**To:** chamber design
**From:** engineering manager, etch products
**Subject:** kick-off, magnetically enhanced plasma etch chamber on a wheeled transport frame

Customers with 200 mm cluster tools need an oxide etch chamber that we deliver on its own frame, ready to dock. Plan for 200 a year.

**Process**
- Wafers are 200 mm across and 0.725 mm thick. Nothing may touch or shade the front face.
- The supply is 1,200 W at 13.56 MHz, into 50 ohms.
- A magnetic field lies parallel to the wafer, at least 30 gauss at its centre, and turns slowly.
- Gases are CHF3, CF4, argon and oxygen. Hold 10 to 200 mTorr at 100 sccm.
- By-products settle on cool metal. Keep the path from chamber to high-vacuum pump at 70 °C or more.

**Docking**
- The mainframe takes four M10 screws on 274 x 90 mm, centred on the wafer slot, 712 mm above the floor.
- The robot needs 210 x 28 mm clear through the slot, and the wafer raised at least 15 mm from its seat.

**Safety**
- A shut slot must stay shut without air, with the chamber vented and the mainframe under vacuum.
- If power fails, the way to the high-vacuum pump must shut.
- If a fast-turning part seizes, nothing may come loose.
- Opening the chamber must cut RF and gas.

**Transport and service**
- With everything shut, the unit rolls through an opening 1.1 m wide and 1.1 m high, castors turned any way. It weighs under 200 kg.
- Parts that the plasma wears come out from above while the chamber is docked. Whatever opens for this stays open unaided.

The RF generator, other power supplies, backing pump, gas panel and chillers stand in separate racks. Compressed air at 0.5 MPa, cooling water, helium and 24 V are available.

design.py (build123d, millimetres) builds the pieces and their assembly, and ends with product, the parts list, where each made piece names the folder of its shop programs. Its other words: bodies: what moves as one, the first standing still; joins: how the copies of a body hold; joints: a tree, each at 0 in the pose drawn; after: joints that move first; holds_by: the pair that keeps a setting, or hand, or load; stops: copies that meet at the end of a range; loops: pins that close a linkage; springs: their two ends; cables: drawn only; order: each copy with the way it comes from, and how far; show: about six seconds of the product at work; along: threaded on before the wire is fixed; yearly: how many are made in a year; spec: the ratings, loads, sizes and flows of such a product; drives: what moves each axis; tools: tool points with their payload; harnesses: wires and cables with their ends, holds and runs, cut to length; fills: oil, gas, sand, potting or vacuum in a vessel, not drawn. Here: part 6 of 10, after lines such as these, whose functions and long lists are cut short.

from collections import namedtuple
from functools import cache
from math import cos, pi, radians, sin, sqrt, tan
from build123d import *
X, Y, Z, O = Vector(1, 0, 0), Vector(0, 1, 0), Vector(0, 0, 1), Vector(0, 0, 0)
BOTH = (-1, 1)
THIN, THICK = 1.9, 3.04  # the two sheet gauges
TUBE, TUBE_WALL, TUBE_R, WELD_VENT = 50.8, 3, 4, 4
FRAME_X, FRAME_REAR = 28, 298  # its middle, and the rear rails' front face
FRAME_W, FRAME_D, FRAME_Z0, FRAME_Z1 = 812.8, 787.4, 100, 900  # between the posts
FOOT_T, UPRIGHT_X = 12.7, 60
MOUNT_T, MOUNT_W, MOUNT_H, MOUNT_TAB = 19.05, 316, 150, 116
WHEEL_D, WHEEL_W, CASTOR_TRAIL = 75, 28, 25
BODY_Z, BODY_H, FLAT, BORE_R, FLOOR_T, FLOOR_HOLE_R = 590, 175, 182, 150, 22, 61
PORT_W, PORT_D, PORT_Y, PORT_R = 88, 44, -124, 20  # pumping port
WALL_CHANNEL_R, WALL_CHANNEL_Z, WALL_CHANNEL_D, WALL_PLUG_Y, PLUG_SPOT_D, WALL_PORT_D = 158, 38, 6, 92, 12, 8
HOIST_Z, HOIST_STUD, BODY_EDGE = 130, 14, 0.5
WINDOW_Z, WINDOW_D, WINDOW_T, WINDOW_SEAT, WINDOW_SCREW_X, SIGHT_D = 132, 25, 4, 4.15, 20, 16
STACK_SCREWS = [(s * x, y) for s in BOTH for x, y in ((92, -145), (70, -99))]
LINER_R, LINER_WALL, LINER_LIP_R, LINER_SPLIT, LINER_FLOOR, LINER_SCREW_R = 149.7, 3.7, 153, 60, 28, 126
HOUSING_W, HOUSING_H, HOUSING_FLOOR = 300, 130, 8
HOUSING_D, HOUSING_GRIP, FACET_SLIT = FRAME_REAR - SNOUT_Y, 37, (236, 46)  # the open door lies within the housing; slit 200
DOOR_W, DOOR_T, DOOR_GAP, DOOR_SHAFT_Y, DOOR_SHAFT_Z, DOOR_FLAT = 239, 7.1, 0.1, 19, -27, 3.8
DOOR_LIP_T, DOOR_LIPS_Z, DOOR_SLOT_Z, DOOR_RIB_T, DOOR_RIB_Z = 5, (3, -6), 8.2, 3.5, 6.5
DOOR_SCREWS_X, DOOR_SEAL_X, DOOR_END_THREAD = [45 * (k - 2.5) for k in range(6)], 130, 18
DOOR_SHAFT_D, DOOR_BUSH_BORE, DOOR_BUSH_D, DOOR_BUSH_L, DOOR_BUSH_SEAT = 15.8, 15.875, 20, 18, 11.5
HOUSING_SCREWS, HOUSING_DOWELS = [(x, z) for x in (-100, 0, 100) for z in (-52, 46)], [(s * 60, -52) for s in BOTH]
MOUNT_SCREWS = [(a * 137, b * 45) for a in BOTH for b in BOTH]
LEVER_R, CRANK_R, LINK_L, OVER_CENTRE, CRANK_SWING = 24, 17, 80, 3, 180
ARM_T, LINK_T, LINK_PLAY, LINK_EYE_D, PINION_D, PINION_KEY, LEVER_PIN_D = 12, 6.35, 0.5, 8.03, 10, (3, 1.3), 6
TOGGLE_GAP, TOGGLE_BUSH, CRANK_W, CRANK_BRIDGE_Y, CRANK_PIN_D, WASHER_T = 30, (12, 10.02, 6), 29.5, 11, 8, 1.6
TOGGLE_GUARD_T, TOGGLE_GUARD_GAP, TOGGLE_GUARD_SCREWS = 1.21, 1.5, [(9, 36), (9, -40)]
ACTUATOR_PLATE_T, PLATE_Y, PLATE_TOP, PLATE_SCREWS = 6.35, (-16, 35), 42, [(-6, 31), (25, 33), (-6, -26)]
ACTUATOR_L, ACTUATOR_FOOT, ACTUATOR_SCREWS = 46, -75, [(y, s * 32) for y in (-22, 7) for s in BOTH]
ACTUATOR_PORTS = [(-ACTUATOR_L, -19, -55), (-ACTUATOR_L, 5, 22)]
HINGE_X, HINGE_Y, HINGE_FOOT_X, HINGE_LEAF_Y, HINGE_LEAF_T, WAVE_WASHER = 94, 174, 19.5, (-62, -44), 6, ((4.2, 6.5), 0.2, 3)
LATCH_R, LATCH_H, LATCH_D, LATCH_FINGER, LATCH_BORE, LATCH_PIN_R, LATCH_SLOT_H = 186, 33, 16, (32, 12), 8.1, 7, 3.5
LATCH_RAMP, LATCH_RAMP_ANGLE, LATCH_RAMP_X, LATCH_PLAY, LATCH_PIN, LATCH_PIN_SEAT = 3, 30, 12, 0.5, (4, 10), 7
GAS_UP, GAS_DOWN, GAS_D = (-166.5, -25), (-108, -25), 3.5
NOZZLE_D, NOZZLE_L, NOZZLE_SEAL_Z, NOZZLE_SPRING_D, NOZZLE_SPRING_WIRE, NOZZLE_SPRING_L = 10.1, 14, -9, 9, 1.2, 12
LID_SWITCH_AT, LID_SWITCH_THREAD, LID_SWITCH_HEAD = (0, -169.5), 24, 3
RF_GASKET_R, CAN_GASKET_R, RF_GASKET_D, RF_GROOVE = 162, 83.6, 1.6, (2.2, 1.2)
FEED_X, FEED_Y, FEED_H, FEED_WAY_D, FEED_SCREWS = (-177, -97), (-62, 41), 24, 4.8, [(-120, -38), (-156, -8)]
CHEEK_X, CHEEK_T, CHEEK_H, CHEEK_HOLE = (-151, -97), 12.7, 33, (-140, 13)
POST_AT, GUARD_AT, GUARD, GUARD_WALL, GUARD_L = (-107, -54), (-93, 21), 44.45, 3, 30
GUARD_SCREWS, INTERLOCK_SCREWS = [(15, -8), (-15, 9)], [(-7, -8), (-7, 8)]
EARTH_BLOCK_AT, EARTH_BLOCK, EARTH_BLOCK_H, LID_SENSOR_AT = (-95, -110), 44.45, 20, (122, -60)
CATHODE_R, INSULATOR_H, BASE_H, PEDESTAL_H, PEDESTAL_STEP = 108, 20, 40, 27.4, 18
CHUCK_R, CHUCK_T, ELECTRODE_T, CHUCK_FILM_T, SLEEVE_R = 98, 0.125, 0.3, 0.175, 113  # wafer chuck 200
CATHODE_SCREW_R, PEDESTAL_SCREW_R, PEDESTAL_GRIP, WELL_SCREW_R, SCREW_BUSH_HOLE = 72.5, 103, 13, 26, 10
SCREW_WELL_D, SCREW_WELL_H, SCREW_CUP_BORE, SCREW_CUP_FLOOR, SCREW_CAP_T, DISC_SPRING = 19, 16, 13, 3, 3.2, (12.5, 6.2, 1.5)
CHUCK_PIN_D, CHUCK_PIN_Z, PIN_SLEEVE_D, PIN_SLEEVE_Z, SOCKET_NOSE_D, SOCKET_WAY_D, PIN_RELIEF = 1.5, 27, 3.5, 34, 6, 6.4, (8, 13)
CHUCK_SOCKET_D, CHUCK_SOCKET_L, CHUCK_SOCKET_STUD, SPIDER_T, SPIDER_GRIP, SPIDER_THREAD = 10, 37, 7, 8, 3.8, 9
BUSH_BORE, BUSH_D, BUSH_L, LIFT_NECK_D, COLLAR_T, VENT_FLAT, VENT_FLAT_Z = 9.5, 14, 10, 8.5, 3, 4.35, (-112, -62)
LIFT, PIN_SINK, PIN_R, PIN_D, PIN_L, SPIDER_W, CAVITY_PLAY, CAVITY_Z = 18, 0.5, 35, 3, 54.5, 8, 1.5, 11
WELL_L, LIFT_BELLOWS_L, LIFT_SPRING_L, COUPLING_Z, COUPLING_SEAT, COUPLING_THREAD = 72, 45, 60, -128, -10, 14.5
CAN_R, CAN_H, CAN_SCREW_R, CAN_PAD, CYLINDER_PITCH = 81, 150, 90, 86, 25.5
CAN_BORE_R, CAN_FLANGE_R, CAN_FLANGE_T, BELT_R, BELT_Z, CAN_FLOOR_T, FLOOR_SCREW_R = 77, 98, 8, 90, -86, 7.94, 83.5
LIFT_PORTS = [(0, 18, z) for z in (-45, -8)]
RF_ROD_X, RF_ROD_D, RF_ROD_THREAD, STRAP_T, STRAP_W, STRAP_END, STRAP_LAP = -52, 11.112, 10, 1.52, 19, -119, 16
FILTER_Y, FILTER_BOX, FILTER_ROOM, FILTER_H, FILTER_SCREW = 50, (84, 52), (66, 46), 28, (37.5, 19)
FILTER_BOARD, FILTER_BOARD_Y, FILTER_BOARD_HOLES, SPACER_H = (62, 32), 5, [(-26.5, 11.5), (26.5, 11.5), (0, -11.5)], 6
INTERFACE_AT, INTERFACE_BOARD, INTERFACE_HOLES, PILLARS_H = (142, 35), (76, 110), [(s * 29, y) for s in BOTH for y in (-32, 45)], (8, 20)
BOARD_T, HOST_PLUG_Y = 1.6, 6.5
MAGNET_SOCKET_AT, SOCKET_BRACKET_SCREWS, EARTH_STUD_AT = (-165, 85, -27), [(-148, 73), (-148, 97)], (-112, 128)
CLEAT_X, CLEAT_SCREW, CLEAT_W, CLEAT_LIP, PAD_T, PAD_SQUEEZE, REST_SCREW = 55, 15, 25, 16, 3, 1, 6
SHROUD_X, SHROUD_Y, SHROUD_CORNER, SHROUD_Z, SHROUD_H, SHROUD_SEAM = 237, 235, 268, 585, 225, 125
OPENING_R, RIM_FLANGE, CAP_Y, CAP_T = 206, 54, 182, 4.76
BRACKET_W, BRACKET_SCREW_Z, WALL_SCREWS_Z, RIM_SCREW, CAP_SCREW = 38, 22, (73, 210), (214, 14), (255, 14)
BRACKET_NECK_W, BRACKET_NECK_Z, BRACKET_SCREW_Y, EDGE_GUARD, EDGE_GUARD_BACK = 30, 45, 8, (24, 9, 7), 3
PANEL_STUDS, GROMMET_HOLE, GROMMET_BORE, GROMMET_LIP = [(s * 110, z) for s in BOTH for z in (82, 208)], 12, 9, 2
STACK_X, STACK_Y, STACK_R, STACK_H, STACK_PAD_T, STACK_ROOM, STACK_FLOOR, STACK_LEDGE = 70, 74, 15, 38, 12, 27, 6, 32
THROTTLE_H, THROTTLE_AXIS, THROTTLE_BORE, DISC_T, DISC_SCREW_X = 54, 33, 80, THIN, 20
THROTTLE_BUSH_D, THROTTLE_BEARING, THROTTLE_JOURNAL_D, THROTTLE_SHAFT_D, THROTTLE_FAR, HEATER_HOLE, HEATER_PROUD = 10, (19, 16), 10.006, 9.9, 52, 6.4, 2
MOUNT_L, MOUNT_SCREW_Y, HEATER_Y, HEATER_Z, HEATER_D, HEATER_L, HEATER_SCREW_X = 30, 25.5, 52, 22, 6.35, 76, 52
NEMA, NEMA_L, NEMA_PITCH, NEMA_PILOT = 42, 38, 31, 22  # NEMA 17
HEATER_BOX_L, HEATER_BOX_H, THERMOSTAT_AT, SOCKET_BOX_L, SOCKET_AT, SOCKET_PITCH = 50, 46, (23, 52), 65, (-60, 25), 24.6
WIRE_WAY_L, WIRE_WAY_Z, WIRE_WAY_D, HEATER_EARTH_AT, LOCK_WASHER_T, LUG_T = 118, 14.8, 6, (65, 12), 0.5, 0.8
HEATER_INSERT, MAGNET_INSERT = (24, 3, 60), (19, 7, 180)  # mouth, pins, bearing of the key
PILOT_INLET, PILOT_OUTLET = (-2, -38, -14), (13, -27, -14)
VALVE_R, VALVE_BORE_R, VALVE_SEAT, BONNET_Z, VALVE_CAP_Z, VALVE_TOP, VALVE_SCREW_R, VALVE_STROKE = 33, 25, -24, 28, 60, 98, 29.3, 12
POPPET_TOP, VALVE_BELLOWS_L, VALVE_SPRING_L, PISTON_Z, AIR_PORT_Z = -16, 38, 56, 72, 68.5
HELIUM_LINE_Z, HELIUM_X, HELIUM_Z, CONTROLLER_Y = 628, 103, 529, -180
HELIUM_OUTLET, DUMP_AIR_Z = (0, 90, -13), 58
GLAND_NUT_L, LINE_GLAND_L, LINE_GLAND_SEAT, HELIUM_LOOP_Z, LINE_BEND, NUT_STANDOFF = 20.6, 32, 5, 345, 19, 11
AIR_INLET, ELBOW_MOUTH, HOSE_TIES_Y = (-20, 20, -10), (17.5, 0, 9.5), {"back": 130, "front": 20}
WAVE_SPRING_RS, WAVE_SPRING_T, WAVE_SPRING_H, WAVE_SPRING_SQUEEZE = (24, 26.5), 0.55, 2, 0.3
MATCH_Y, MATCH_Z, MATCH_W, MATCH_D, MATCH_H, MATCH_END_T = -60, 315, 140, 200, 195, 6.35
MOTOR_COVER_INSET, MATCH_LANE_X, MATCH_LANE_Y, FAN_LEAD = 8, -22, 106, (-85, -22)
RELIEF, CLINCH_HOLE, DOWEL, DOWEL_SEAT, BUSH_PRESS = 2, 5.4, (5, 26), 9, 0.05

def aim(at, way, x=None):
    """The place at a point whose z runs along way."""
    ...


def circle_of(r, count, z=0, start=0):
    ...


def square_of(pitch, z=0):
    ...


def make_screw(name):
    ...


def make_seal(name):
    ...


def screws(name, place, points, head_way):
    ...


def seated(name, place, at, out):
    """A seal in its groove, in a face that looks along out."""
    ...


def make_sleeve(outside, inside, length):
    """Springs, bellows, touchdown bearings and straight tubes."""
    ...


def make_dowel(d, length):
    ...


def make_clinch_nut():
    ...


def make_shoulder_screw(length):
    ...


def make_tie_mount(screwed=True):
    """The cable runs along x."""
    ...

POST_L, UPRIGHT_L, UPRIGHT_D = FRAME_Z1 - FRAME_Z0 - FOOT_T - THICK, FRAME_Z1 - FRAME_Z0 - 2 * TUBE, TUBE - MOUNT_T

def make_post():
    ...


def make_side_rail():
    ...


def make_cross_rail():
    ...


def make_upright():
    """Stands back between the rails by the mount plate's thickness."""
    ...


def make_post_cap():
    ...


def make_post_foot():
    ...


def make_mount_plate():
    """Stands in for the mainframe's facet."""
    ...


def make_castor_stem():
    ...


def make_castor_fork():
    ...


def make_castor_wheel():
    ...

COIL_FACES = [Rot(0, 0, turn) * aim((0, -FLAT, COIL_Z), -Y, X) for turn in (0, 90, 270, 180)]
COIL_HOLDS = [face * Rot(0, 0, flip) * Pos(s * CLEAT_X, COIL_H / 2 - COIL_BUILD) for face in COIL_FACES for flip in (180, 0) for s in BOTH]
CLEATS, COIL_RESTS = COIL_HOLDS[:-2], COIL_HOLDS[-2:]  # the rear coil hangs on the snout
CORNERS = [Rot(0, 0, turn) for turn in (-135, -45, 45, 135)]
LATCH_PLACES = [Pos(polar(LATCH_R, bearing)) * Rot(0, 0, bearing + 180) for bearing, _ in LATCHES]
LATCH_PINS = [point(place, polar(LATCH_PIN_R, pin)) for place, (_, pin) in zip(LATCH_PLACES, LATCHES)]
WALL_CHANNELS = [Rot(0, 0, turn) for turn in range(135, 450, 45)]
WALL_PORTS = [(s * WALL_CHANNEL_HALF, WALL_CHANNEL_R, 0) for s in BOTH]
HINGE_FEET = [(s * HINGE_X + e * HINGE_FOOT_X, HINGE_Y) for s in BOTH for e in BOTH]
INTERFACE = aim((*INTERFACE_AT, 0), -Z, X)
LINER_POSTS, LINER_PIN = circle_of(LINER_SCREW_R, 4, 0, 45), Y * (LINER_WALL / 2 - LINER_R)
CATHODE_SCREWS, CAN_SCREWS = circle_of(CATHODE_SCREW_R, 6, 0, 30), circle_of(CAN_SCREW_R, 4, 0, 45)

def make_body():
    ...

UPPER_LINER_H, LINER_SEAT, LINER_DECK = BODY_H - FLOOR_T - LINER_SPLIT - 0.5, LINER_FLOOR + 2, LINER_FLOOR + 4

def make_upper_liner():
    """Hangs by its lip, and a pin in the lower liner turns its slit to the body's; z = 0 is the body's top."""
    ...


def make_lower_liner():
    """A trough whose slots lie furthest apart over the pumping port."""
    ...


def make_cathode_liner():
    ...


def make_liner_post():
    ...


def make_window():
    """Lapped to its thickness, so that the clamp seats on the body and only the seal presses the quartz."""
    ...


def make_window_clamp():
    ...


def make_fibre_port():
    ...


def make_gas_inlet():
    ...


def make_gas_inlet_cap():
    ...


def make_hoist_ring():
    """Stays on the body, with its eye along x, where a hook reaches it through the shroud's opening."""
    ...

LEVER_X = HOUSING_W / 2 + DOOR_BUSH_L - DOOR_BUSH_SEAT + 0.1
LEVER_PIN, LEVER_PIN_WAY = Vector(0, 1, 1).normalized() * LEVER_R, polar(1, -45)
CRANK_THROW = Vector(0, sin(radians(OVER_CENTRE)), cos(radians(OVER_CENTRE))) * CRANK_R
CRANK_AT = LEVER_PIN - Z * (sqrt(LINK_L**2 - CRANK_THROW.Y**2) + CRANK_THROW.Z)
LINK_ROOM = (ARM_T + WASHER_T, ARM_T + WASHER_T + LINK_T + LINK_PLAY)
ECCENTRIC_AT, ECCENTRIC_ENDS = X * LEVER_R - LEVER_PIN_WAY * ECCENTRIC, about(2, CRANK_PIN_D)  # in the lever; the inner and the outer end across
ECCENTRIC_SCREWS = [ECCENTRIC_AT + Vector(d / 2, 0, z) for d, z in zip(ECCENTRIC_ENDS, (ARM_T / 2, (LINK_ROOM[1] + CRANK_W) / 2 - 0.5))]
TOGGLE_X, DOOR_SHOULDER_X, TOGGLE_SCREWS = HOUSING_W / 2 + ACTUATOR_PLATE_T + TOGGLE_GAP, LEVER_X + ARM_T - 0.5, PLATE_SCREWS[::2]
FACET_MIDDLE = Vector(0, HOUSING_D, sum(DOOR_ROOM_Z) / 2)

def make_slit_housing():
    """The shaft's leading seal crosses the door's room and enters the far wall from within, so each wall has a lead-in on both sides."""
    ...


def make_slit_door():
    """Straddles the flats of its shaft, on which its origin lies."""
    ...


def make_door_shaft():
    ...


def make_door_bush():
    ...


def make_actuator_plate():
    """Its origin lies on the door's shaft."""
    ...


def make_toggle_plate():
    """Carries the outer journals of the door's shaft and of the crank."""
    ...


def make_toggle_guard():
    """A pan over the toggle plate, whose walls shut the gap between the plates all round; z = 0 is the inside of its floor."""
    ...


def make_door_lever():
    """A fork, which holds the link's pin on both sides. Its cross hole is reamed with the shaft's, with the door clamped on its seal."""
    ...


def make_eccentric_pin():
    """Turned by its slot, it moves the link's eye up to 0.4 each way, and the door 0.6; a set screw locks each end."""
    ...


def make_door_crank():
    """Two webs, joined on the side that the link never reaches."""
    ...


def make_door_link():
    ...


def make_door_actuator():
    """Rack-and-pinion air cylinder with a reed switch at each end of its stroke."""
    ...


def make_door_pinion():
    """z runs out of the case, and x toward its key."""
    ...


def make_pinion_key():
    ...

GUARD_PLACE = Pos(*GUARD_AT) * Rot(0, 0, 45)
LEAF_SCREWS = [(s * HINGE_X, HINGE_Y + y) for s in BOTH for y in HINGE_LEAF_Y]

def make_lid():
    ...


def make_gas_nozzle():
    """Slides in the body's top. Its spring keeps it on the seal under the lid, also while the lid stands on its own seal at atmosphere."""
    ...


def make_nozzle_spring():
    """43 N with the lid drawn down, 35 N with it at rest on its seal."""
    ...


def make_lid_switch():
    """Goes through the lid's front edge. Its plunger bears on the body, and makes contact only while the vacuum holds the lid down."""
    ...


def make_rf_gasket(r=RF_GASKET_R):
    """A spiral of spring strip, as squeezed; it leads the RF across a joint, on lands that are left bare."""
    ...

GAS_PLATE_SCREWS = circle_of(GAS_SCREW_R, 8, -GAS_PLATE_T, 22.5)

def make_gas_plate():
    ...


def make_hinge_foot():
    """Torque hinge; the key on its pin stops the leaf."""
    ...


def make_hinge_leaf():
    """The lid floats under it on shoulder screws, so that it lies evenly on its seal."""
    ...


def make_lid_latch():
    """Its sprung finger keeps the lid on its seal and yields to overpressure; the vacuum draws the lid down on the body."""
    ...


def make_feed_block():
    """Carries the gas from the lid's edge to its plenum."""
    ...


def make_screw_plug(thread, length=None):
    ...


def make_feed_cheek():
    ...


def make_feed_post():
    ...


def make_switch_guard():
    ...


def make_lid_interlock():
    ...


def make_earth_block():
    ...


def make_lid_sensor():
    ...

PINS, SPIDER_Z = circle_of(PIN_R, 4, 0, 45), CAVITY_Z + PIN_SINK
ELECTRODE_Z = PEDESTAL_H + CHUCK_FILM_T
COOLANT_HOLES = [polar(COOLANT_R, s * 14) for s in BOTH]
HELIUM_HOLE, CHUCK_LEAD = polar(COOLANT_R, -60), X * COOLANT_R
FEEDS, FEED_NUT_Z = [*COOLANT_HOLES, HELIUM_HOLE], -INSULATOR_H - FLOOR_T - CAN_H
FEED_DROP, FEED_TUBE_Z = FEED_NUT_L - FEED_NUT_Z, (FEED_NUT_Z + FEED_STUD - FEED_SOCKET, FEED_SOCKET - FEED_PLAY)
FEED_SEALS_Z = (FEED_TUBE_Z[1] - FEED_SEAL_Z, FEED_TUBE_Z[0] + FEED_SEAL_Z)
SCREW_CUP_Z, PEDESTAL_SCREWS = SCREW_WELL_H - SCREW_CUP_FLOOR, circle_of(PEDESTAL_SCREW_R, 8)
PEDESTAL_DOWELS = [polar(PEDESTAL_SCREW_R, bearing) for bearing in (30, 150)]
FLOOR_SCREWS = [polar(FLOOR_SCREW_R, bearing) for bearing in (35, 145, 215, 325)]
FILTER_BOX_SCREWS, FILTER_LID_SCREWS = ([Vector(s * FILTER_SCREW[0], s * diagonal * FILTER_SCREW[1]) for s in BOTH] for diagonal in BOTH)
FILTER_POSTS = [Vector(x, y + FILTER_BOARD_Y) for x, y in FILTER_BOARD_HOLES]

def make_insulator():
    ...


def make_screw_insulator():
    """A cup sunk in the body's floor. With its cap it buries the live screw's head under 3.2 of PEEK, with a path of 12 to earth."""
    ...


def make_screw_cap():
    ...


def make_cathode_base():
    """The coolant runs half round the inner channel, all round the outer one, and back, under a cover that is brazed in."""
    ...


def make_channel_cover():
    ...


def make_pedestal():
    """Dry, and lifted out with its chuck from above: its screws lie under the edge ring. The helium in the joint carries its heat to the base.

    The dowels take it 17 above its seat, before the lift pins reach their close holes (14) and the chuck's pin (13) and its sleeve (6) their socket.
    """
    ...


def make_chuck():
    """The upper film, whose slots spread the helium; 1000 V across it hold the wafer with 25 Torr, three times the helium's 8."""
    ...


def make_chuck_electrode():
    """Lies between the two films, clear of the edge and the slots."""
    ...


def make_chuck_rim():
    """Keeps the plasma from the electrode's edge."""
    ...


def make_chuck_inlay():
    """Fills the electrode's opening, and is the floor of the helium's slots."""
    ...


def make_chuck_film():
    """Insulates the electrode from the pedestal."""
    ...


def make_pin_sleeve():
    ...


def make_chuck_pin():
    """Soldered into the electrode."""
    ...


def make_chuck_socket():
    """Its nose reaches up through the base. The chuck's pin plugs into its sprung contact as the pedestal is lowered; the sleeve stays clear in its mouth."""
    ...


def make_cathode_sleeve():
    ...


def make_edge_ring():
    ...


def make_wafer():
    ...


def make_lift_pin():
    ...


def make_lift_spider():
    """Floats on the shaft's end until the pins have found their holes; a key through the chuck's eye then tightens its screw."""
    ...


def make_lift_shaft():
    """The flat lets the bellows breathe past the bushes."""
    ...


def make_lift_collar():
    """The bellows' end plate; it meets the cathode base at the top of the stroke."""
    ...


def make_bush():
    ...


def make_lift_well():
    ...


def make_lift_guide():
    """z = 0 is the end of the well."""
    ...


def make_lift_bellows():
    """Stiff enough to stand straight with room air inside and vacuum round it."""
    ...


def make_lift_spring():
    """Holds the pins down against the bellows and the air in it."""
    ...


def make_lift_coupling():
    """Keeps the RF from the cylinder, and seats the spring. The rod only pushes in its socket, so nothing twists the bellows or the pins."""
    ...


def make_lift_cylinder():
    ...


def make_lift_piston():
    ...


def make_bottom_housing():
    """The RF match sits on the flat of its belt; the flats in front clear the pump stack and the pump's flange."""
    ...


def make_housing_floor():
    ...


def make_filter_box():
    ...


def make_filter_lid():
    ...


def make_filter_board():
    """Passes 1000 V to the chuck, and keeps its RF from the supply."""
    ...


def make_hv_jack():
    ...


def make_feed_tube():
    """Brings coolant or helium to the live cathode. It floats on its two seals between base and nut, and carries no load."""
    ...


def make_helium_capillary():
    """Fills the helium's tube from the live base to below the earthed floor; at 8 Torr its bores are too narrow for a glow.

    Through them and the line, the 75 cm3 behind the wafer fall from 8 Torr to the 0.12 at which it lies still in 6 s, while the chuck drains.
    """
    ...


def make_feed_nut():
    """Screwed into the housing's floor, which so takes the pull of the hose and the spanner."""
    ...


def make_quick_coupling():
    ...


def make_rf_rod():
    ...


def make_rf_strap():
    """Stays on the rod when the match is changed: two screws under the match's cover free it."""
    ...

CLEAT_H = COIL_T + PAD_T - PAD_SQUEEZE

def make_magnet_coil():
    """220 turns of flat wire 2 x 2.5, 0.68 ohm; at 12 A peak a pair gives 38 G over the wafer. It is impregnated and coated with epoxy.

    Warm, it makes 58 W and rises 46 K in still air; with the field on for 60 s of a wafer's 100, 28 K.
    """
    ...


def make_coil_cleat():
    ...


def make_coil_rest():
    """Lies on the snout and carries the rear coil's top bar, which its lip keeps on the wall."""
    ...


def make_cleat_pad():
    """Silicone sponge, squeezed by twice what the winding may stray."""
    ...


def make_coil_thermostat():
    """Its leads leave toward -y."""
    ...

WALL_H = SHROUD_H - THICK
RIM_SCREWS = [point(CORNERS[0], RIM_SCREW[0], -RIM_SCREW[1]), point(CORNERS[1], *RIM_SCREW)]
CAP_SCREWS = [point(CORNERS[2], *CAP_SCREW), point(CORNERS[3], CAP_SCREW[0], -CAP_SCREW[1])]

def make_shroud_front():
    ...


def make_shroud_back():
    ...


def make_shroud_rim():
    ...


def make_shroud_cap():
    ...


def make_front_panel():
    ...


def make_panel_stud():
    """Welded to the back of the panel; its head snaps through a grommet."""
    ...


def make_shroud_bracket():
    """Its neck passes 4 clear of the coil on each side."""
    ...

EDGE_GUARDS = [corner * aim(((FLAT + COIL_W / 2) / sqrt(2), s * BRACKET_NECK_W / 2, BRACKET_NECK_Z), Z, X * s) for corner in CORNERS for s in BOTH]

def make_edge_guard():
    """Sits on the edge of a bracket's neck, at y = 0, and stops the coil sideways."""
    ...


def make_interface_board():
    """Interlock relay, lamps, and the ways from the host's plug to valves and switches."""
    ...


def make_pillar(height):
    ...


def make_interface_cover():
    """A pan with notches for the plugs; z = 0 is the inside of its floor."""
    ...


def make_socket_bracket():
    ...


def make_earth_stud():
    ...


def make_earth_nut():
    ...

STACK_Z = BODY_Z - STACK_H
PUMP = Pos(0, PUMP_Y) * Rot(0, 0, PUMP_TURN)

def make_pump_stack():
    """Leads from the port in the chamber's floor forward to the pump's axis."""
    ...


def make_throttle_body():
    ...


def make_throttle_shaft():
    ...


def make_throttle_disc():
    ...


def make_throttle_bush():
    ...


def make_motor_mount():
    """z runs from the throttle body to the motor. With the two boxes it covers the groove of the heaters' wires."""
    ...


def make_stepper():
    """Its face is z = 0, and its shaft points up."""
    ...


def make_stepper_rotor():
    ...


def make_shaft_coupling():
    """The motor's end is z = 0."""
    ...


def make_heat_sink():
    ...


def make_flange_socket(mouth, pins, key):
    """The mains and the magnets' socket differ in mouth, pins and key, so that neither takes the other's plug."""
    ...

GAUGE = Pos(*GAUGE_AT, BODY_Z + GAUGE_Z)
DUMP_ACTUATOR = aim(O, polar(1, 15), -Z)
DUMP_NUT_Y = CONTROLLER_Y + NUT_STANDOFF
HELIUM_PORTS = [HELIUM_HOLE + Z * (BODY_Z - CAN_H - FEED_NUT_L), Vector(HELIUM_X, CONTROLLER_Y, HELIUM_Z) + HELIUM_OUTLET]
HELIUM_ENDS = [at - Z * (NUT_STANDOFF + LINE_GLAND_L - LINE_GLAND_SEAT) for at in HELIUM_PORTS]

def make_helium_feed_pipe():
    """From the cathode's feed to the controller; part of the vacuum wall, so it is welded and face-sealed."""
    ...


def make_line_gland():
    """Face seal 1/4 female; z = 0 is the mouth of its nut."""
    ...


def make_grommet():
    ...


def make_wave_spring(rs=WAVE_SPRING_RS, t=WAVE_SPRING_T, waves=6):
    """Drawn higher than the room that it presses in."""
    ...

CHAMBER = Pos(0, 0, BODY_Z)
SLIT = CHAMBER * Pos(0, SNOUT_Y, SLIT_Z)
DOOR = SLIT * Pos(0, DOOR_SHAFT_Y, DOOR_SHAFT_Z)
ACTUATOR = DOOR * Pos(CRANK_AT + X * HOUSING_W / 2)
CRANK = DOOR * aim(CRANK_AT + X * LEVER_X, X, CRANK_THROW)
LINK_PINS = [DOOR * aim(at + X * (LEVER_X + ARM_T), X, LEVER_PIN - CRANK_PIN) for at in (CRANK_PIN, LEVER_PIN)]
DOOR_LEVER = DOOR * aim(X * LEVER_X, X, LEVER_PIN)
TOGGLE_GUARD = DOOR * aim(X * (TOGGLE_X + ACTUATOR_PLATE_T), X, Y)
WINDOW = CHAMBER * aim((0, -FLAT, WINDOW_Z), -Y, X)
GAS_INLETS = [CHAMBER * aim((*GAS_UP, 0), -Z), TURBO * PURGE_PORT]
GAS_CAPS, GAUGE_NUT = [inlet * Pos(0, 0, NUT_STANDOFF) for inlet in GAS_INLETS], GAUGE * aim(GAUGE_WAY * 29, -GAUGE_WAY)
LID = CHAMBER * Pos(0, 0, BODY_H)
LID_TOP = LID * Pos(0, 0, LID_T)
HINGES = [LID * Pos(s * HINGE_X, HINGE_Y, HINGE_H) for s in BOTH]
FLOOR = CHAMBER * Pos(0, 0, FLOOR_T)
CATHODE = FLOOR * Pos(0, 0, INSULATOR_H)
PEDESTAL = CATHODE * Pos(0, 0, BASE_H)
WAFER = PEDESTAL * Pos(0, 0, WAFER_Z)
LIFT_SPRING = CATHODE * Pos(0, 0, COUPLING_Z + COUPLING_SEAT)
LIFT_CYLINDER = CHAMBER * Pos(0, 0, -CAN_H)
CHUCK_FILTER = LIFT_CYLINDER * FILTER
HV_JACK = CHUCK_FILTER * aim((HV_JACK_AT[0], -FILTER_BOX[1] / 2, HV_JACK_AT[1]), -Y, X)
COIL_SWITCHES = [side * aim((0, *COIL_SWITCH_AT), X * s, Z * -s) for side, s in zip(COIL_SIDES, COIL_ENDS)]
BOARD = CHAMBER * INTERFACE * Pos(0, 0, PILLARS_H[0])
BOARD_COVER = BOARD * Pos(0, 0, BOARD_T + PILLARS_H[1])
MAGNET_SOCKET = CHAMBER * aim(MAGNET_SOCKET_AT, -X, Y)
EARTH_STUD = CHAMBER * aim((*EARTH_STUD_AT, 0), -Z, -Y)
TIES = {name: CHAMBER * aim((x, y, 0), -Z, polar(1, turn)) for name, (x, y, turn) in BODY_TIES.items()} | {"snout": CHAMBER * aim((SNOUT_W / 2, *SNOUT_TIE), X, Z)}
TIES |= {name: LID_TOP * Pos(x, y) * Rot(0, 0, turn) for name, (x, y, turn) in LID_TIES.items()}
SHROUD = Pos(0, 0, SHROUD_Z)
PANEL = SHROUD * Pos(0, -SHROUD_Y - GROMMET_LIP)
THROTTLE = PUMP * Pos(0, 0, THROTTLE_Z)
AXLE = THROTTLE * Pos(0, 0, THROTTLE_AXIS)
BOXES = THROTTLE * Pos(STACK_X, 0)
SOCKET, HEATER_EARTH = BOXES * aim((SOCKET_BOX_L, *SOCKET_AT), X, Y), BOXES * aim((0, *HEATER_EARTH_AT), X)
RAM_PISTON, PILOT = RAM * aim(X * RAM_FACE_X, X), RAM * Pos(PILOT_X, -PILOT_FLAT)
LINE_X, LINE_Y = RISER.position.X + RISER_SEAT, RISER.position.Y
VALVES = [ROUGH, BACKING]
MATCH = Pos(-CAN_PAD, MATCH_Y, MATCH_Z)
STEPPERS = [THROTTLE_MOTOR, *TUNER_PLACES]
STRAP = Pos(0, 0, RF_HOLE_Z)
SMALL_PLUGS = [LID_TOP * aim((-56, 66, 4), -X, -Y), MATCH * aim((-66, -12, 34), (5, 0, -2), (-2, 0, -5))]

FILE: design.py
AIR_ELBOWS = [valve * aim((-VALVE_R, 0, AIR_PORT_Z), -X, way) for valve, way in zip(VALVES, (-Y - Z, -Z))]
DOOR_ELBOWS = [ACTUATOR * aim(at, -X, -Z) for at in ACTUATOR_PORTS]
LID_SOCKET = SMALL_PLUGS[0] * aim(Z * 36, -Z, -X)
TIE_BASES = {name: ("Match chassis-1", MATCH * Pos(-20, y, MATCH_H) * Rot(0, 0, 90)) for name, y in HOSE_TIES_Y.items()} | {
    "filter": ("Filter box-1", CHUCK_FILTER * aim((FILTER_BOX[0] / 2, -10, FILTER_H / 2), X, -Y)),
    "actuator": ("Door actuator-1", ACTUATOR * aim((-ACTUATOR_L, 4, ACTUATOR_FOOT + 15), -X, Z)),
    "tray": ("Match chassis-1", MATCH * aim((MATCH_LANE_X, 62, 0), -Z, Y)),
}
LIFT_FITTING = LIFT_CYLINDER * aim(LIFT_PORTS[0], Y)
DUMP_VALVE, CONTROLLER = Pos(HELIUM_X, LINE_Y, HELIUM_Z), Pos(HELIUM_X, CONTROLLER_Y, HELIUM_Z)
DUMP_FITTING, GAUGE_ELBOW, PILOT_ELBOW = DUMP_VALVE * DUMP_ACTUATOR * aim((0, 15, DUMP_AIR_Z), Y), GAUGE * aim((4, -18, -25), -Y, -Z), PILOT * aim(PILOT_INLET, -Z, -X)
HELIUM_CONNECTORS = [aim(at, -Z) for at in HELIUM_PORTS]
LINE_GLANDS = [*[place * Pos(0, 0, NUT_STANDOFF) for place in HELIUM_CONNECTORS], aim((HELIUM_X, DUMP_NUT_Y, HELIUM_Z), -Y)]
POSTS_X = [FRAME_X + s * (FRAME_W + TUBE) / 2 for s in BOTH]
POSTS = [Pos(x, y, FRAME_Z0) for x in POSTS_X for y in (FRAME_REAR + TUBE / 2, FRAME_REAR - FRAME_D - TUBE / 2)]
RAILS_Z = (FRAME_Z0 + TUBE / 2, FRAME_Z1 - TUBE / 2)
CASTORS = [post * Rot(0, 0, turn) for post, turn in zip(POSTS, (80, -90, 100, -90))]
WHEELS = [castor * aim((CASTOR_TRAIL, 0, WHEEL_D / 2 - FRAME_Z0), Y) for castor in CASTORS]

if __name__ == "__main__":
    assembly = Compound(children=[
        *[post * Pos(0, 0, FOOT_T) * make_post() for post in POSTS],  # Post
        *[post * make_post_foot() for post in POSTS],  # Post foot
        *[post * Pos(0, 0, FOOT_T + POST_L) * make_post_cap() for post in POSTS],  # Post cap
        *[aim((x, FRAME_REAR, z), -Y, X) * make_side_rail() for x in POSTS_X for z in RAILS_Z],  # Side rail
        *[aim((FRAME_X - FRAME_W / 2, FRAME_REAR + TUBE / 2, z), X, Y) * make_cross_rail() for z in RAILS_Z],  # Cross rail
        *[Pos(FRAME_X + s * UPRIGHT_X, FRAME_REAR + TUBE - UPRIGHT_D / 2, FRAME_Z0 + TUBE) * Rot(0, 0, 180) * make_upright() for s in BOTH],  # Upright
        SLIT * Pos(0, HOUSING_D) * make_mount_plate(),  # Mount plate-1
        *[castor * make_castor_stem() for castor in CASTORS],  # Castor stem
        *[castor * make_castor_fork() for castor in CASTORS],  # Castor fork
        *[wheel * make_castor_wheel() for wheel in WHEELS],  # Castor wheel

        CHAMBER * make_body(),  # Body-1
        *[CHAMBER * corner * aim((FLAT, 0, HOIST_Z), X, Z) * make_hoist_ring() for corner in CORNERS],  # Hoist ring
        LID * make_upper_liner(),  # Upper liner-1
        FLOOR * make_lower_liner(),  # Lower liner-1
        FLOOR * Pos(0, 0, LINER_SEAT) * make_cathode_liner(),  # Cathode liner-1
        *[FLOOR * Pos(at) * make_liner_post() for at in LINER_POSTS],  # Liner post
        FLOOR * Pos(LINER_PIN + Z * (LINER_SPLIT - 5)) * make_dowel(2, 8),  # Liner pin-1
        *screws("Liner screw", FLOOR, [at + Z * LINER_DECK for at in LINER_POSTS], Z),  # Liner screw
        seated("Window seal", WINDOW, O, Z),  # Window seal-1
        WINDOW * make_window(),  # Window-1
        WINDOW * make_window_clamp(),  # Window clamp-1
        *screws("Window screw", WINDOW, [(s * WINDOW_SCREW_X, 0, 9) for s in BOTH], Z),  # Screw M4x16
        WINDOW * Pos(0, 0, 30) * make_fibre_port(),  # Fibre port-1
        *[inlet * make_gas_inlet() for inlet in GAS_INLETS],  # Gas inlet
        *[cap * make_gas_inlet_cap() for cap in GAS_CAPS],  # Gas inlet cap
        *[CHAMBER * side * aim((WALL_CHANNEL_R, WALL_PLUG_Y, WALL_CHANNEL_Z), Y) * make_screw_plug(8) for side in WALL_CHANNELS],  # Channel plug
        *[CHAMBER * aim(at, -Z) * make_quick_coupling() for at in WALL_PORTS],  # Quick coupling

        SLIT * make_slit_housing(),  # Slit housing-1
        seated("Slit seal", SLIT, O, Y),  # Slit seal-1
        seated("Door seal", SLIT, Y * (HOUSING_FLOOR + DOOR_GAP), -Y),  # Door seal-1
        seated("Facet seal", SLIT, FACET_MIDDLE, Y),  # Facet seal-1
        *[SLIT * aim((x, -DOWEL_SEAT, z), Y) * make_dowel(*DOWEL) for x, z in HOUSING_DOWELS],  # Dowel
        *screws("Housing screw", SLIT, [(x, HOUSING_GRIP, z) for x, z in HOUSING_SCREWS], Y),  # Screw M6x50
        *screws("Mount screw", SLIT, [(x, HOUSING_D + MOUNT_T, z) for x, z in MOUNT_SCREWS], Y),  # Mount screw
        DOOR * make_slit_door(),  # Slit door-1
        DOOR * make_door_shaft(),  # Door shaft-1
        *screws("Door screw", DOOR, [(x, DOOR_FLAT + DOOR_LIP_T, 0) for x in DOOR_SCREWS_X], Y),  # Door screw
        *[DOOR * aim(X * s * DOOR_SEAL_X, X) * make_seal("Door shaft seal") for s in BOTH],  # Door shaft seal
        *[DOOR * aim(X * s * (HOUSING_W / 2 - DOOR_BUSH_SEAT), X * s) * make_door_bush() for s in BOTH],  # Door bush
        DOOR * aim(X * -LEVER_X, -X) * make_sleeve(18, 6.4, WASHER_T),  # Large washer-1
        *screws("Shaft end screw", DOOR, [X * (-LEVER_X - WASHER_T)], -X),  # Locking screw M6x16
        DOOR * Pos(HOUSING_W / 2, 0) * make_actuator_plate(),  # Actuator plate-1
        *screws("Plate screw", DOOR, [(HOUSING_W / 2 + ACTUATOR_PLATE_T, y, z) for y, z in PLATE_SCREWS[1:2]], X),  # Locking screw M6x16
        DOOR * Pos(TOGGLE_X, 0) * make_toggle_plate(),  # Toggle plate-1
        *[DOOR * aim(at + X * x, X) * make_sleeve(*TOGGLE_BUSH) for at, x in ((CRANK_AT, HOUSING_W / 2), (CRANK_AT, TOGGLE_X), (O, TOGGLE_X))],  # Toggle bush
        *[DOOR * aim((TOGGLE_X, y, z), -X) * make_sleeve(12, 6.4, TOGGLE_GAP) for y, z in TOGGLE_SCREWS],  # Toggle spacer
        *screws("Toggle screw", DOOR, [(TOGGLE_X + ACTUATOR_PLATE_T, y, z) for y, z in TOGGLE_SCREWS], X),  # Screw M6x50
        DOOR_LEVER * make_door_lever(),  # Door lever-1
        DOOR * aim((LEVER_X + ARM_T / 2, -14, 0), Y) * make_dowel(LEVER_PIN_D, 28),  # Lever pin-1
        CRANK * make_door_crank(),  # Door crank-1
        CRANK * aim((0.01 - PINION_D / 2 - 5, 0, ARM_T / 2), -X) * make_screw_plug(5),  # Set screw M5x5-1
        CRANK * Pos(CRANK_R, 0, 1) * make_dowel(CRANK_PIN_D, 28),  # Crank pin-1
        CRANK * Pos(0, 0, LINK_ROOM[1] + 0.2) * make_dowel(PINION_D, 16),  # Crank journal-1
        LINK_PINS[0] * Pos(0, 0, WASHER_T + LINK_PLAY / 2) * make_door_link(),  # Door link-1
        DOOR_LEVER * aim(ECCENTRIC_AT, Z, LEVER_PIN_WAY) * make_eccentric_pin(),  # Eccentric pin-1
        *[DOOR_LEVER * aim(at + X * (5 - 0.015), X) * make_screw_plug(5) for at in ECCENTRIC_SCREWS],  # Set screw M5x5
        TOGGLE_GUARD * make_toggle_guard(),  # Toggle guard-1
        *screws("Toggle guard screw", TOGGLE_GUARD, [(*at, TOGGLE_GUARD_T) for at in TOGGLE_GUARD_SCREWS], Z),  # Button screw M4x8
        ACTUATOR * make_door_actuator(),  # Door actuator-1
        ACTUATOR * aim(O, X, CRANK_THROW) * make_door_pinion(),  # Door pinion-1
        CRANK * make_pinion_key(),  # Pinion key-1
        *screws("Actuator screw", ACTUATOR, [(ACTUATOR_PLATE_T, y, z) for y, z in ACTUATOR_SCREWS], X),  # Actuator screw

        seated("Lid seal", LID, O, Z),  # Lid seal-1
        LID * make_lid(),  # Lid-1
        LID * make_rf_gasket(),  # RF gasket-1
        LID * make_gas_plate(),  # Gas plate-1
        *screws("Gas plate screw", LID, GAS_PLATE_SCREWS, -Z),  # Gas plate screw
        *[seated("Gas seal", face, (*at, 0), out) for face, at, out in ((LID, GAS_UP, -Z), (LID_TOP, GAS_UP, Z), (LID_TOP, GAS_DOWN, Z))],  # Gas seal
        LID * Pos(*GAS_UP) * make_gas_nozzle(),  # Gas nozzle-1
        LID * Pos(*GAS_UP, -NOZZLE_L - NOZZLE_SPRING_L) * make_nozzle_spring(),  # Nozzle spring-1
        LID_TOP * Pos(*LID_SWITCH_AT) * make_lid_switch(),  # Lid switch-1
        *[hinge * make_hinge_foot() for hinge in HINGES],  # Hinge foot
        *[hinge * make_hinge_leaf() for hinge in HINGES],  # Hinge leaf
        *screws("Hinge foot screw", LID, [(x, y, 7) for x, y in HINGE_FEET], Z),  # Screw M4x16
        *[LID_TOP * Pos(*at) * make_shoulder_screw(WAVE_SPRING_H + HINGE_LEAF_T) for at in LEAF_SCREWS],  # Hinge leaf screw
        *[LID_TOP * Pos(*at, WAVE_SPRING_H / 2) * make_wave_spring(*WAVE_WASHER) for at in LEAF_SCREWS],  # Wave washer
        *[LID * place * Pos(0, 0, LATCH_H + WAVE_SPRING_H / 2) * make_wave_spring(*WAVE_WASHER) for place in LATCH_PLACES],  # Wave washer
        *[LID * place * make_lid_latch() for place in LATCH_PLACES],  # Lid latch
        *[LID * place * make_shoulder_screw(LATCH_H + WAVE_SPRING_H) for place in LATCH_PLACES],  # Latch screw
        *[LID * Pos(at - Z * LATCH_PIN_SEAT) * make_dowel(*LATCH_PIN) for at in LATCH_PINS],  # Latch pin
        LID_TOP * make_feed_block(),  # Feed block-1
        LID_TOP * aim((FEED_X[1], GAS_UP[1], FEED_H / 2), X) * make_screw_plug(6, 7),  # Feed plug-1
        *screws("Feed block screw", LID_TOP, [(x, y, FEED_H - 7) for x, y in FEED_SCREWS], Z),  # Feed block screw
        *[LID_TOP * Pos(0, y + s * CHEEK_T / 2) * make_feed_cheek() for s, y in zip(BOTH, FEED_Y)],  # Feed cheek
        *[LID_TOP * aim((CHEEK_HOLE[0], y + s * (CHEEK_T - 4.5), CHEEK_HOLE[1]), Y * s) * make_screw("Cheek screw") for s, y in zip(BOTH, FEED_Y)],  # Screw M4x16
        LID_TOP * Pos(*POST_AT, FEED_H) * make_feed_post(),  # Feed post-1
        LID_TOP * GUARD_PLACE * make_switch_guard(),  # Switch guard-1
        *screws("Guard screw", LID_TOP * GUARD_PLACE, [(x, y, GUARD) for x, y in GUARD_SCREWS], Z),  # Guard screw
        LID_TOP * GUARD_PLACE * Pos(0, 0, GUARD - GUARD_WALL) * make_lid_interlock(),  # Lid interlock-1
        *screws("Interlock screw", LID_TOP * GUARD_PLACE, [(x, y, GUARD) for x, y in INTERLOCK_SCREWS], Z),  # Button screw M3x8
        LID_TOP * Pos(*EARTH_BLOCK_AT) * Rot(0, 0, 45) * make_earth_block(),  # Earth block-1
        *screws("Earth block screw", LID_TOP, [(*EARTH_BLOCK_AT, EARTH_BLOCK_H - 6)], Z),  # Screw M6x25
        LID_TOP * Pos(*LID_SENSOR_AT) * make_lid_sensor(),  # Lid sensor-1

        seated("Insulator seal", FLOOR, O, Z),  # Insulator seal-1
        seated("Insulator seal", CATHODE, O, -Z),  # Insulator seal-2
        FLOOR * make_insulator(),  # Insulator-1
        *[CHAMBER * Pos(at) * make_screw_insulator() for at in CATHODE_SCREWS],  # Screw insulator
        *[CHAMBER * aim(at + Z * SCREW_CUP_Z, -Z) * make_sleeve(12, 6.4, WASHER_T) for at in CATHODE_SCREWS],  # Cathode washer
        *[CHAMBER * aim(at + Z * (SCREW_CUP_Z - WASHER_T), -Z) * make_sleeve(*DISC_SPRING) for at in CATHODE_SCREWS],  # Disc spring
        *[CHAMBER * Pos(at) * make_screw_cap() for at in CATHODE_SCREWS],  # Screw cap
        *screws("Cathode screw", CHAMBER, [at + Z * (SCREW_CUP_Z - WASHER_T - DISC_SPRING[2]) for at in CATHODE_SCREWS], -Z),  # Cathode screw
        CATHODE * make_cathode_base(),  # Cathode base-1
        PEDESTAL * make_channel_cover(),  # Channel cover-1
        seated("Pedestal seal", PEDESTAL, O, Z),  # Pedestal seal-1
        PEDESTAL * make_pedestal(),  # Pedestal-1
        *[PEDESTAL * Pos(at - Z * DOWEL_SEAT) * make_dowel(*DOWEL) for at in PEDESTAL_DOWELS],  # Dowel

        *screws("Pedestal screw", PEDESTAL, [at + Z * PEDESTAL_GRIP for at in PEDESTAL_SCREWS], Z),  # Pedestal screw
        PEDESTAL * Pos(0, 0, PEDESTAL_H) * make_chuck_film(),  # Chuck film-1
        PEDESTAL * Pos(0, 0, ELECTRODE_Z) * make_chuck_electrode(),  # Chuck electrode-1
        PEDESTAL * Pos(0, 0, ELECTRODE_Z) * make_chuck_rim(),  # Chuck rim-1
        PEDESTAL * Pos(0, 0, ELECTRODE_Z) * make_chuck_inlay(),  # Chuck inlay-1
        PEDESTAL * Pos(0, 0, ELECTRODE_Z + ELECTRODE_T) * make_chuck(),  # Chuck-1
        CATHODE * Pos(CHUCK_LEAD + Z * PIN_SLEEVE_Z) * make_pin_sleeve(),  # Pin sleeve-1
        CATHODE * Pos(CHUCK_LEAD) * make_chuck_pin(),  # Chuck pin-1
        CATHODE * Pos(CHUCK_LEAD) * make_chuck_socket(),  # Chuck socket-1
        CATHODE * make_cathode_sleeve(),  # Cathode sleeve-1
        PEDESTAL * Pos(0, 0, PEDESTAL_STEP) * make_edge_ring(),  # Edge ring-1
        WAFER * make_wafer(),  # Wafer-1
        CATHODE * Pos(0, 0, SPIDER_Z) * make_lift_spider(),  # Lift spider-1
        *screws("Spider screw", CATHODE, [Z * (SPIDER_Z + SPIDER_GRIP)], Z),  # Spider screw
        *[CATHODE * Pos(at + Z * (SPIDER_Z + 2)) * make_lift_pin() for at in PINS],  # Lift pin
        CATHODE * make_lift_shaft(),  # Lift shaft-1
        CATHODE * Pos(0, 0, -LIFT - COLLAR_T) * make_lift_collar(),  # Lift collar-1
        seated("Well seal", CATHODE, O, -Z),  # Well seal-1
        CATHODE * make_lift_well(),  # Lift well-1
        *screws("Well screw", CATHODE, circle_of(WELL_SCREW_R, 4, -6, 45), -Z),  # Screw M4x12
        CATHODE * Pos(0, 0, 6 - WELL_L) * make_lift_bellows(),  # Lift bellows-1
        CATHODE * Pos(0, 0, -WELL_L) * make_lift_guide(),  # Lift guide-1
        *[CATHODE * Pos(0, 0, 4 - WELL_L - k * BUSH_L) * make_bush() for k in (1, 2)],  # Bush
        LIFT_SPRING * make_lift_spring(),  # Lift spring-1
        CATHODE * Pos(0, 0, COUPLING_Z) * make_lift_coupling(),  # Lift coupling-1
        CHAMBER * make_bottom_housing(),  # Bottom housing-1
        CHAMBER * aim(O, -Z) * make_rf_gasket(CAN_GASKET_R),  # Housing RF gasket-1
        *screws("Can screw", CHAMBER, [at - Z * CAN_FLANGE_T for at in CAN_SCREWS], -Z),  # Screw M5x16
        LIFT_CYLINDER * make_housing_floor(),  # Housing floor-1
        *screws("Floor screw", LIFT_CYLINDER, FLOOR_SCREWS, -Z),  # Screw M4x16
        *[CHUCK_FILTER * Pos(at) * make_sleeve(6, 3.2, SPACER_H) for at in FILTER_POSTS],  # Board spacer
        CHUCK_FILTER * Pos(0, FILTER_BOARD_Y, SPACER_H) * make_filter_board(),  # Filter board-1
        *screws("Filter board screw", CHUCK_FILTER, [at + Z * (SPACER_H + BOARD_T) for at in FILTER_POSTS], Z),  # Screw M3x14
        CHUCK_FILTER * make_filter_box(),  # Filter box-1
        *screws("Filter box screw", CHUCK_FILTER, [at + Z * (FILTER_H - 4) for at in FILTER_BOX_SCREWS], Z),  # Screw M3x30
        HV_JACK * make_hv_jack(),  # Chuck jack-1
        CHUCK_FILTER * Pos(0, 0, FILTER_H) * make_filter_lid(),  # Filter lid-1
        *screws("Cover screw", CHUCK_FILTER, [at + Z * (FILTER_H + THIN) for at in FILTER_LID_SCREWS], Z),  # Cover screw
        LIFT_CYLINDER * make_lift_cylinder(),  # Lift cylinder-1
        LIFT_CYLINDER * make_lift_piston(),  # Lift piston-1
        *screws("Lift cylinder screw", LIFT_CYLINDER, square_of(CYLINDER_PITCH, -52), -Z),  # Lift cylinder screw
        *[CATHODE * Pos(at) * make_feed_tube() for at in FEEDS],  # Feed tube
        *[CATHODE * Pos(at + Z * z) * make_seal("Feed seal") for z in FEED_SEALS_Z for at in FEEDS],  # Feed seal
        CATHODE * Pos(HELIUM_HOLE + Z * FEED_TUBE_Z[1]) * make_helium_capillary(),  # Helium capillary-1
        *[CATHODE * aim(at + Z * FEED_NUT_Z, -Z, Y) * make_feed_nut() for at in FEEDS],  # Feed nut
        *[CATHODE * aim(at - Z * FEED_DROP, -Z) * make_quick_coupling() for at in COOLANT_HOLES],  # Quick coupling
        *[place * make_gas_inlet() for place in HELIUM_CONNECTORS],  # Gas inlet
        *[place * make_line_gland() for place in LINE_GLANDS],  # Line gland
        Pos(HELIUM_ENDS[0]) * make_helium_feed_pipe(),  # Helium feed pipe-1
        CATHODE * Pos(RF_ROD_X, 0) * make_rf_rod(),  # RF rod-1
        STRAP * make_rf_strap(),  # RF strap-1
        *screws("Strap screw", STRAP, [X * RF_ROD_X], -Z),  # Screw M5x8

        *[CHAMBER * face * make_magnet_coil() for face in COIL_FACES],  # Magnet coil
        *[CHAMBER * place * make_coil_cleat() for place in CLEATS],  # Coil cleat
        *[CHAMBER * place * Pos(0, 0, CLEAT_H - PAD_T) * make_cleat_pad() for place in COIL_HOLDS],  # Cleat pad
        *[place * make_coil_thermostat() for place in COIL_SWITCHES],  # Coil thermostat
        *[CHAMBER * place * Pos(0, -CLEAT_SCREW, 12) * make_screw("Cleat screw") for place in CLEATS],  # Cleat screw
        *[CHAMBER * place * make_coil_rest() for place in COIL_RESTS],  # Coil rest
        *[CHAMBER * place * aim(Z * -REST_SCREW, Y) * make_screw("Coil rest screw") for place in COIL_RESTS],  # Screw M5x16
        *[SHROUD * corner * make_shroud_bracket() for corner in CORNERS],  # Shroud bracket
        *[SHROUD * corner * aim((SHROUD_CORNER - THIN - THICK, 0, z), -X) * make_clinch_nut() for z in WALL_SCREWS_Z for corner in CORNERS],  # Panel nut
        *[SHROUD * aim(at + Z * (WALL_H - THICK), -Z) * make_clinch_nut() for at in RIM_SCREWS + CAP_SCREWS],  # Panel nut
        *[screw for corner in CORNERS for screw in screws("Bracket screw", SHROUD * corner, [(FLAT + THICK, s * BRACKET_SCREW_Y, BRACKET_SCREW_Z) for s in BOTH], X)],  # Screw M5x16
        *[SHROUD * place * make_edge_guard() for place in EDGE_GUARDS],  # Edge guard
        SHROUD * make_shroud_front(),  # Shroud front-1
        SHROUD * make_shroud_back(),  # Shroud back-1
        *[screw for corner in CORNERS for screw in screws("Wall screw", SHROUD * corner, [(SHROUD_CORNER, 0, z) for z in WALL_SCREWS_Z], X)],  # Button screw M4x8
        SHROUD * Pos(0, 0, WALL_H) * make_shroud_rim(),  # Shroud rim-1
        *screws("Rim screw", SHROUD * Pos(0, 0, SHROUD_H), RIM_SCREWS, Z),  # Button screw M4x8
        SHROUD * Pos(0, 0, SHROUD_H) * make_shroud_cap(),  # Shroud cap-1
        *screws("Cap screw", SHROUD * Pos(0, 0, SHROUD_H + CAP_T), CAP_SCREWS, Z),  # Button screw M4x14
        PANEL * make_front_panel(),  # Front panel-1
        *[PANEL * aim((x, 0, z), Y) * make_panel_stud() for x, z in PANEL_STUDS],  # Panel stud
        *[SHROUD * aim((x, -SHROUD_Y, z), Y) * make_grommet() for x, z in PANEL_STUDS],  # Grommet

        *[CHAMBER * INTERFACE * Pos(*at) * make_pillar(PILLARS_H[0]) for at in INTERFACE_HOLES],  # Board pillar
        BOARD * make_interface_board(),  # Interface board-1
        *[BOARD * Pos(*at, BOARD_T) * make_pillar(PILLARS_H[1]) for at in INTERFACE_HOLES],  # Cover pillar
        BOARD_COVER * make_interface_cover(),  # Interface cover-1
        *screws("Cover screw", BOARD_COVER, [(*at, THIN) for at in INTERFACE_HOLES], Z),  # Cover screw
        CHAMBER * make_socket_bracket(),  # Socket bracket-1
        *screws("Socket bracket screw", CHAMBER, [(*at, -THICK) for at in SOCKET_BRACKET_SCREWS], -Z),  # Screw M4x10
        MAGNET_SOCKET * make_flange_socket(*MAGNET_INSERT),  # Magnet socket-1
        *screws("Cover screw", MAGNET_SOCKET, square_of(SOCKET_PITCH, 2), Z),  # Cover screw
        EARTH_STUD * make_earth_stud(),  # Earth stud-1
        EARTH_STUD * Pos(0, 0, 5.8) * make_sleeve(10, 5.3, 0.6),  # Earth lock washer-1
        EARTH_STUD * Pos(0, 0, 6.4) * make_earth_nut(),  # Earth nut-1
        *[place * make_tie_mount() for place in TIES.values()],  # Tie mount
        *[place * make_tie_mount(False) for _, place in TIE_BASES.values()],  # Tie base

        PUMP * Pos(0, 0, STACK_Z) * make_pump_stack(),  # Pump stack-1
        seated("Port seal", CHAMBER, Y * PORT_Y, Z),  # Port seal-1
        *screws("Stack screw", CHAMBER, [(x, y, -STACK_PAD_T) for x, y in STACK_SCREWS], -Z),  # Screw M6x25
        THROTTLE * make_throttle_body(),  # Throttle body-1
        seated("Throttle seal", THROTTLE, O, -Z),  # Throttle seal-1
        seated("Throttle seal", THROTTLE, Z * THROTTLE_H, Z),  # Throttle seal-2
        AXLE * make_throttle_shaft(),  # Throttle shaft-1
        AXLE * aim(X * 55, X) * make_seal("Shaft seal"),  # Shaft seal-1
                LID * Pos(*GAS_UP, NOZZLE_SEAL_Z) * make_seal("Shaft seal"),  # Shaft seal-2
        AXLE * make_throttle_disc(),  # Throttle disc-1
        *screws("Disc screw", AXLE, [(s * DISC_SCREW_X, 0, DISC_T / 2) for s in BOTH], Z),  # Disc screw
        AXLE * aim(X * -52, X) * make_throttle_bush(),  # Throttle bush-1
        AXLE * aim(X * STACK_X, -X) * make_sleeve(19, 13, 5),  # Throttle bearing outer-1
        AXLE * aim(X * STACK_X, -X) * make_sleeve(12.9, 10, 5),  # Throttle bearing inner-1
        AXLE * aim(X * STACK_X, X, Y) * make_motor_mount(),  # Motor mount-1
        *screws("Motor mount screw", AXLE, [(STACK_X + MOUNT_L - 8, s * MOUNT_SCREW_Y, 0) for s in BOTH], X),  # Motor mount screw
        *[place * make_stepper() for place in STEPPERS],  # Stepper
        *[place * make_stepper_rotor() for place in STEPPERS],  # Stepper rotor
        *[place * Pos(0, 0, 5) * make_shaft_coupling() for place in STEPPERS],  # Shaft coupling
        AXLE * Pos(STACK_X + MOUNT_L + NEMA_L, -3, 2) * make_heat_sink(),  # Heat sink-1
        *[BOXES * aim((HEATER_PROUD, s * HEATER_Y, HEATER_Z), -X) * make_dowel(HEATER_D, HEATER_L) for s in BOTH],  # Stack heater
        *[THROTTLE * aim((HEATER_SCREW_X, s * (HEATER_Y + HEATER_D / 2), HEATER_Z), Y * s) * Pos(0, 0, 5) * make_screw_plug(5) for s in BOTH],  # Set screw M5x5
        HEATER_EARTH * make_sleeve(8, 4.3, LOCK_WASHER_T),  # Heater earth lock washer-1
        *screws("Heater earth screw", HEATER_EARTH, [Z * (LOCK_WASHER_T + LUG_T)], Z),  # Screw M4x10
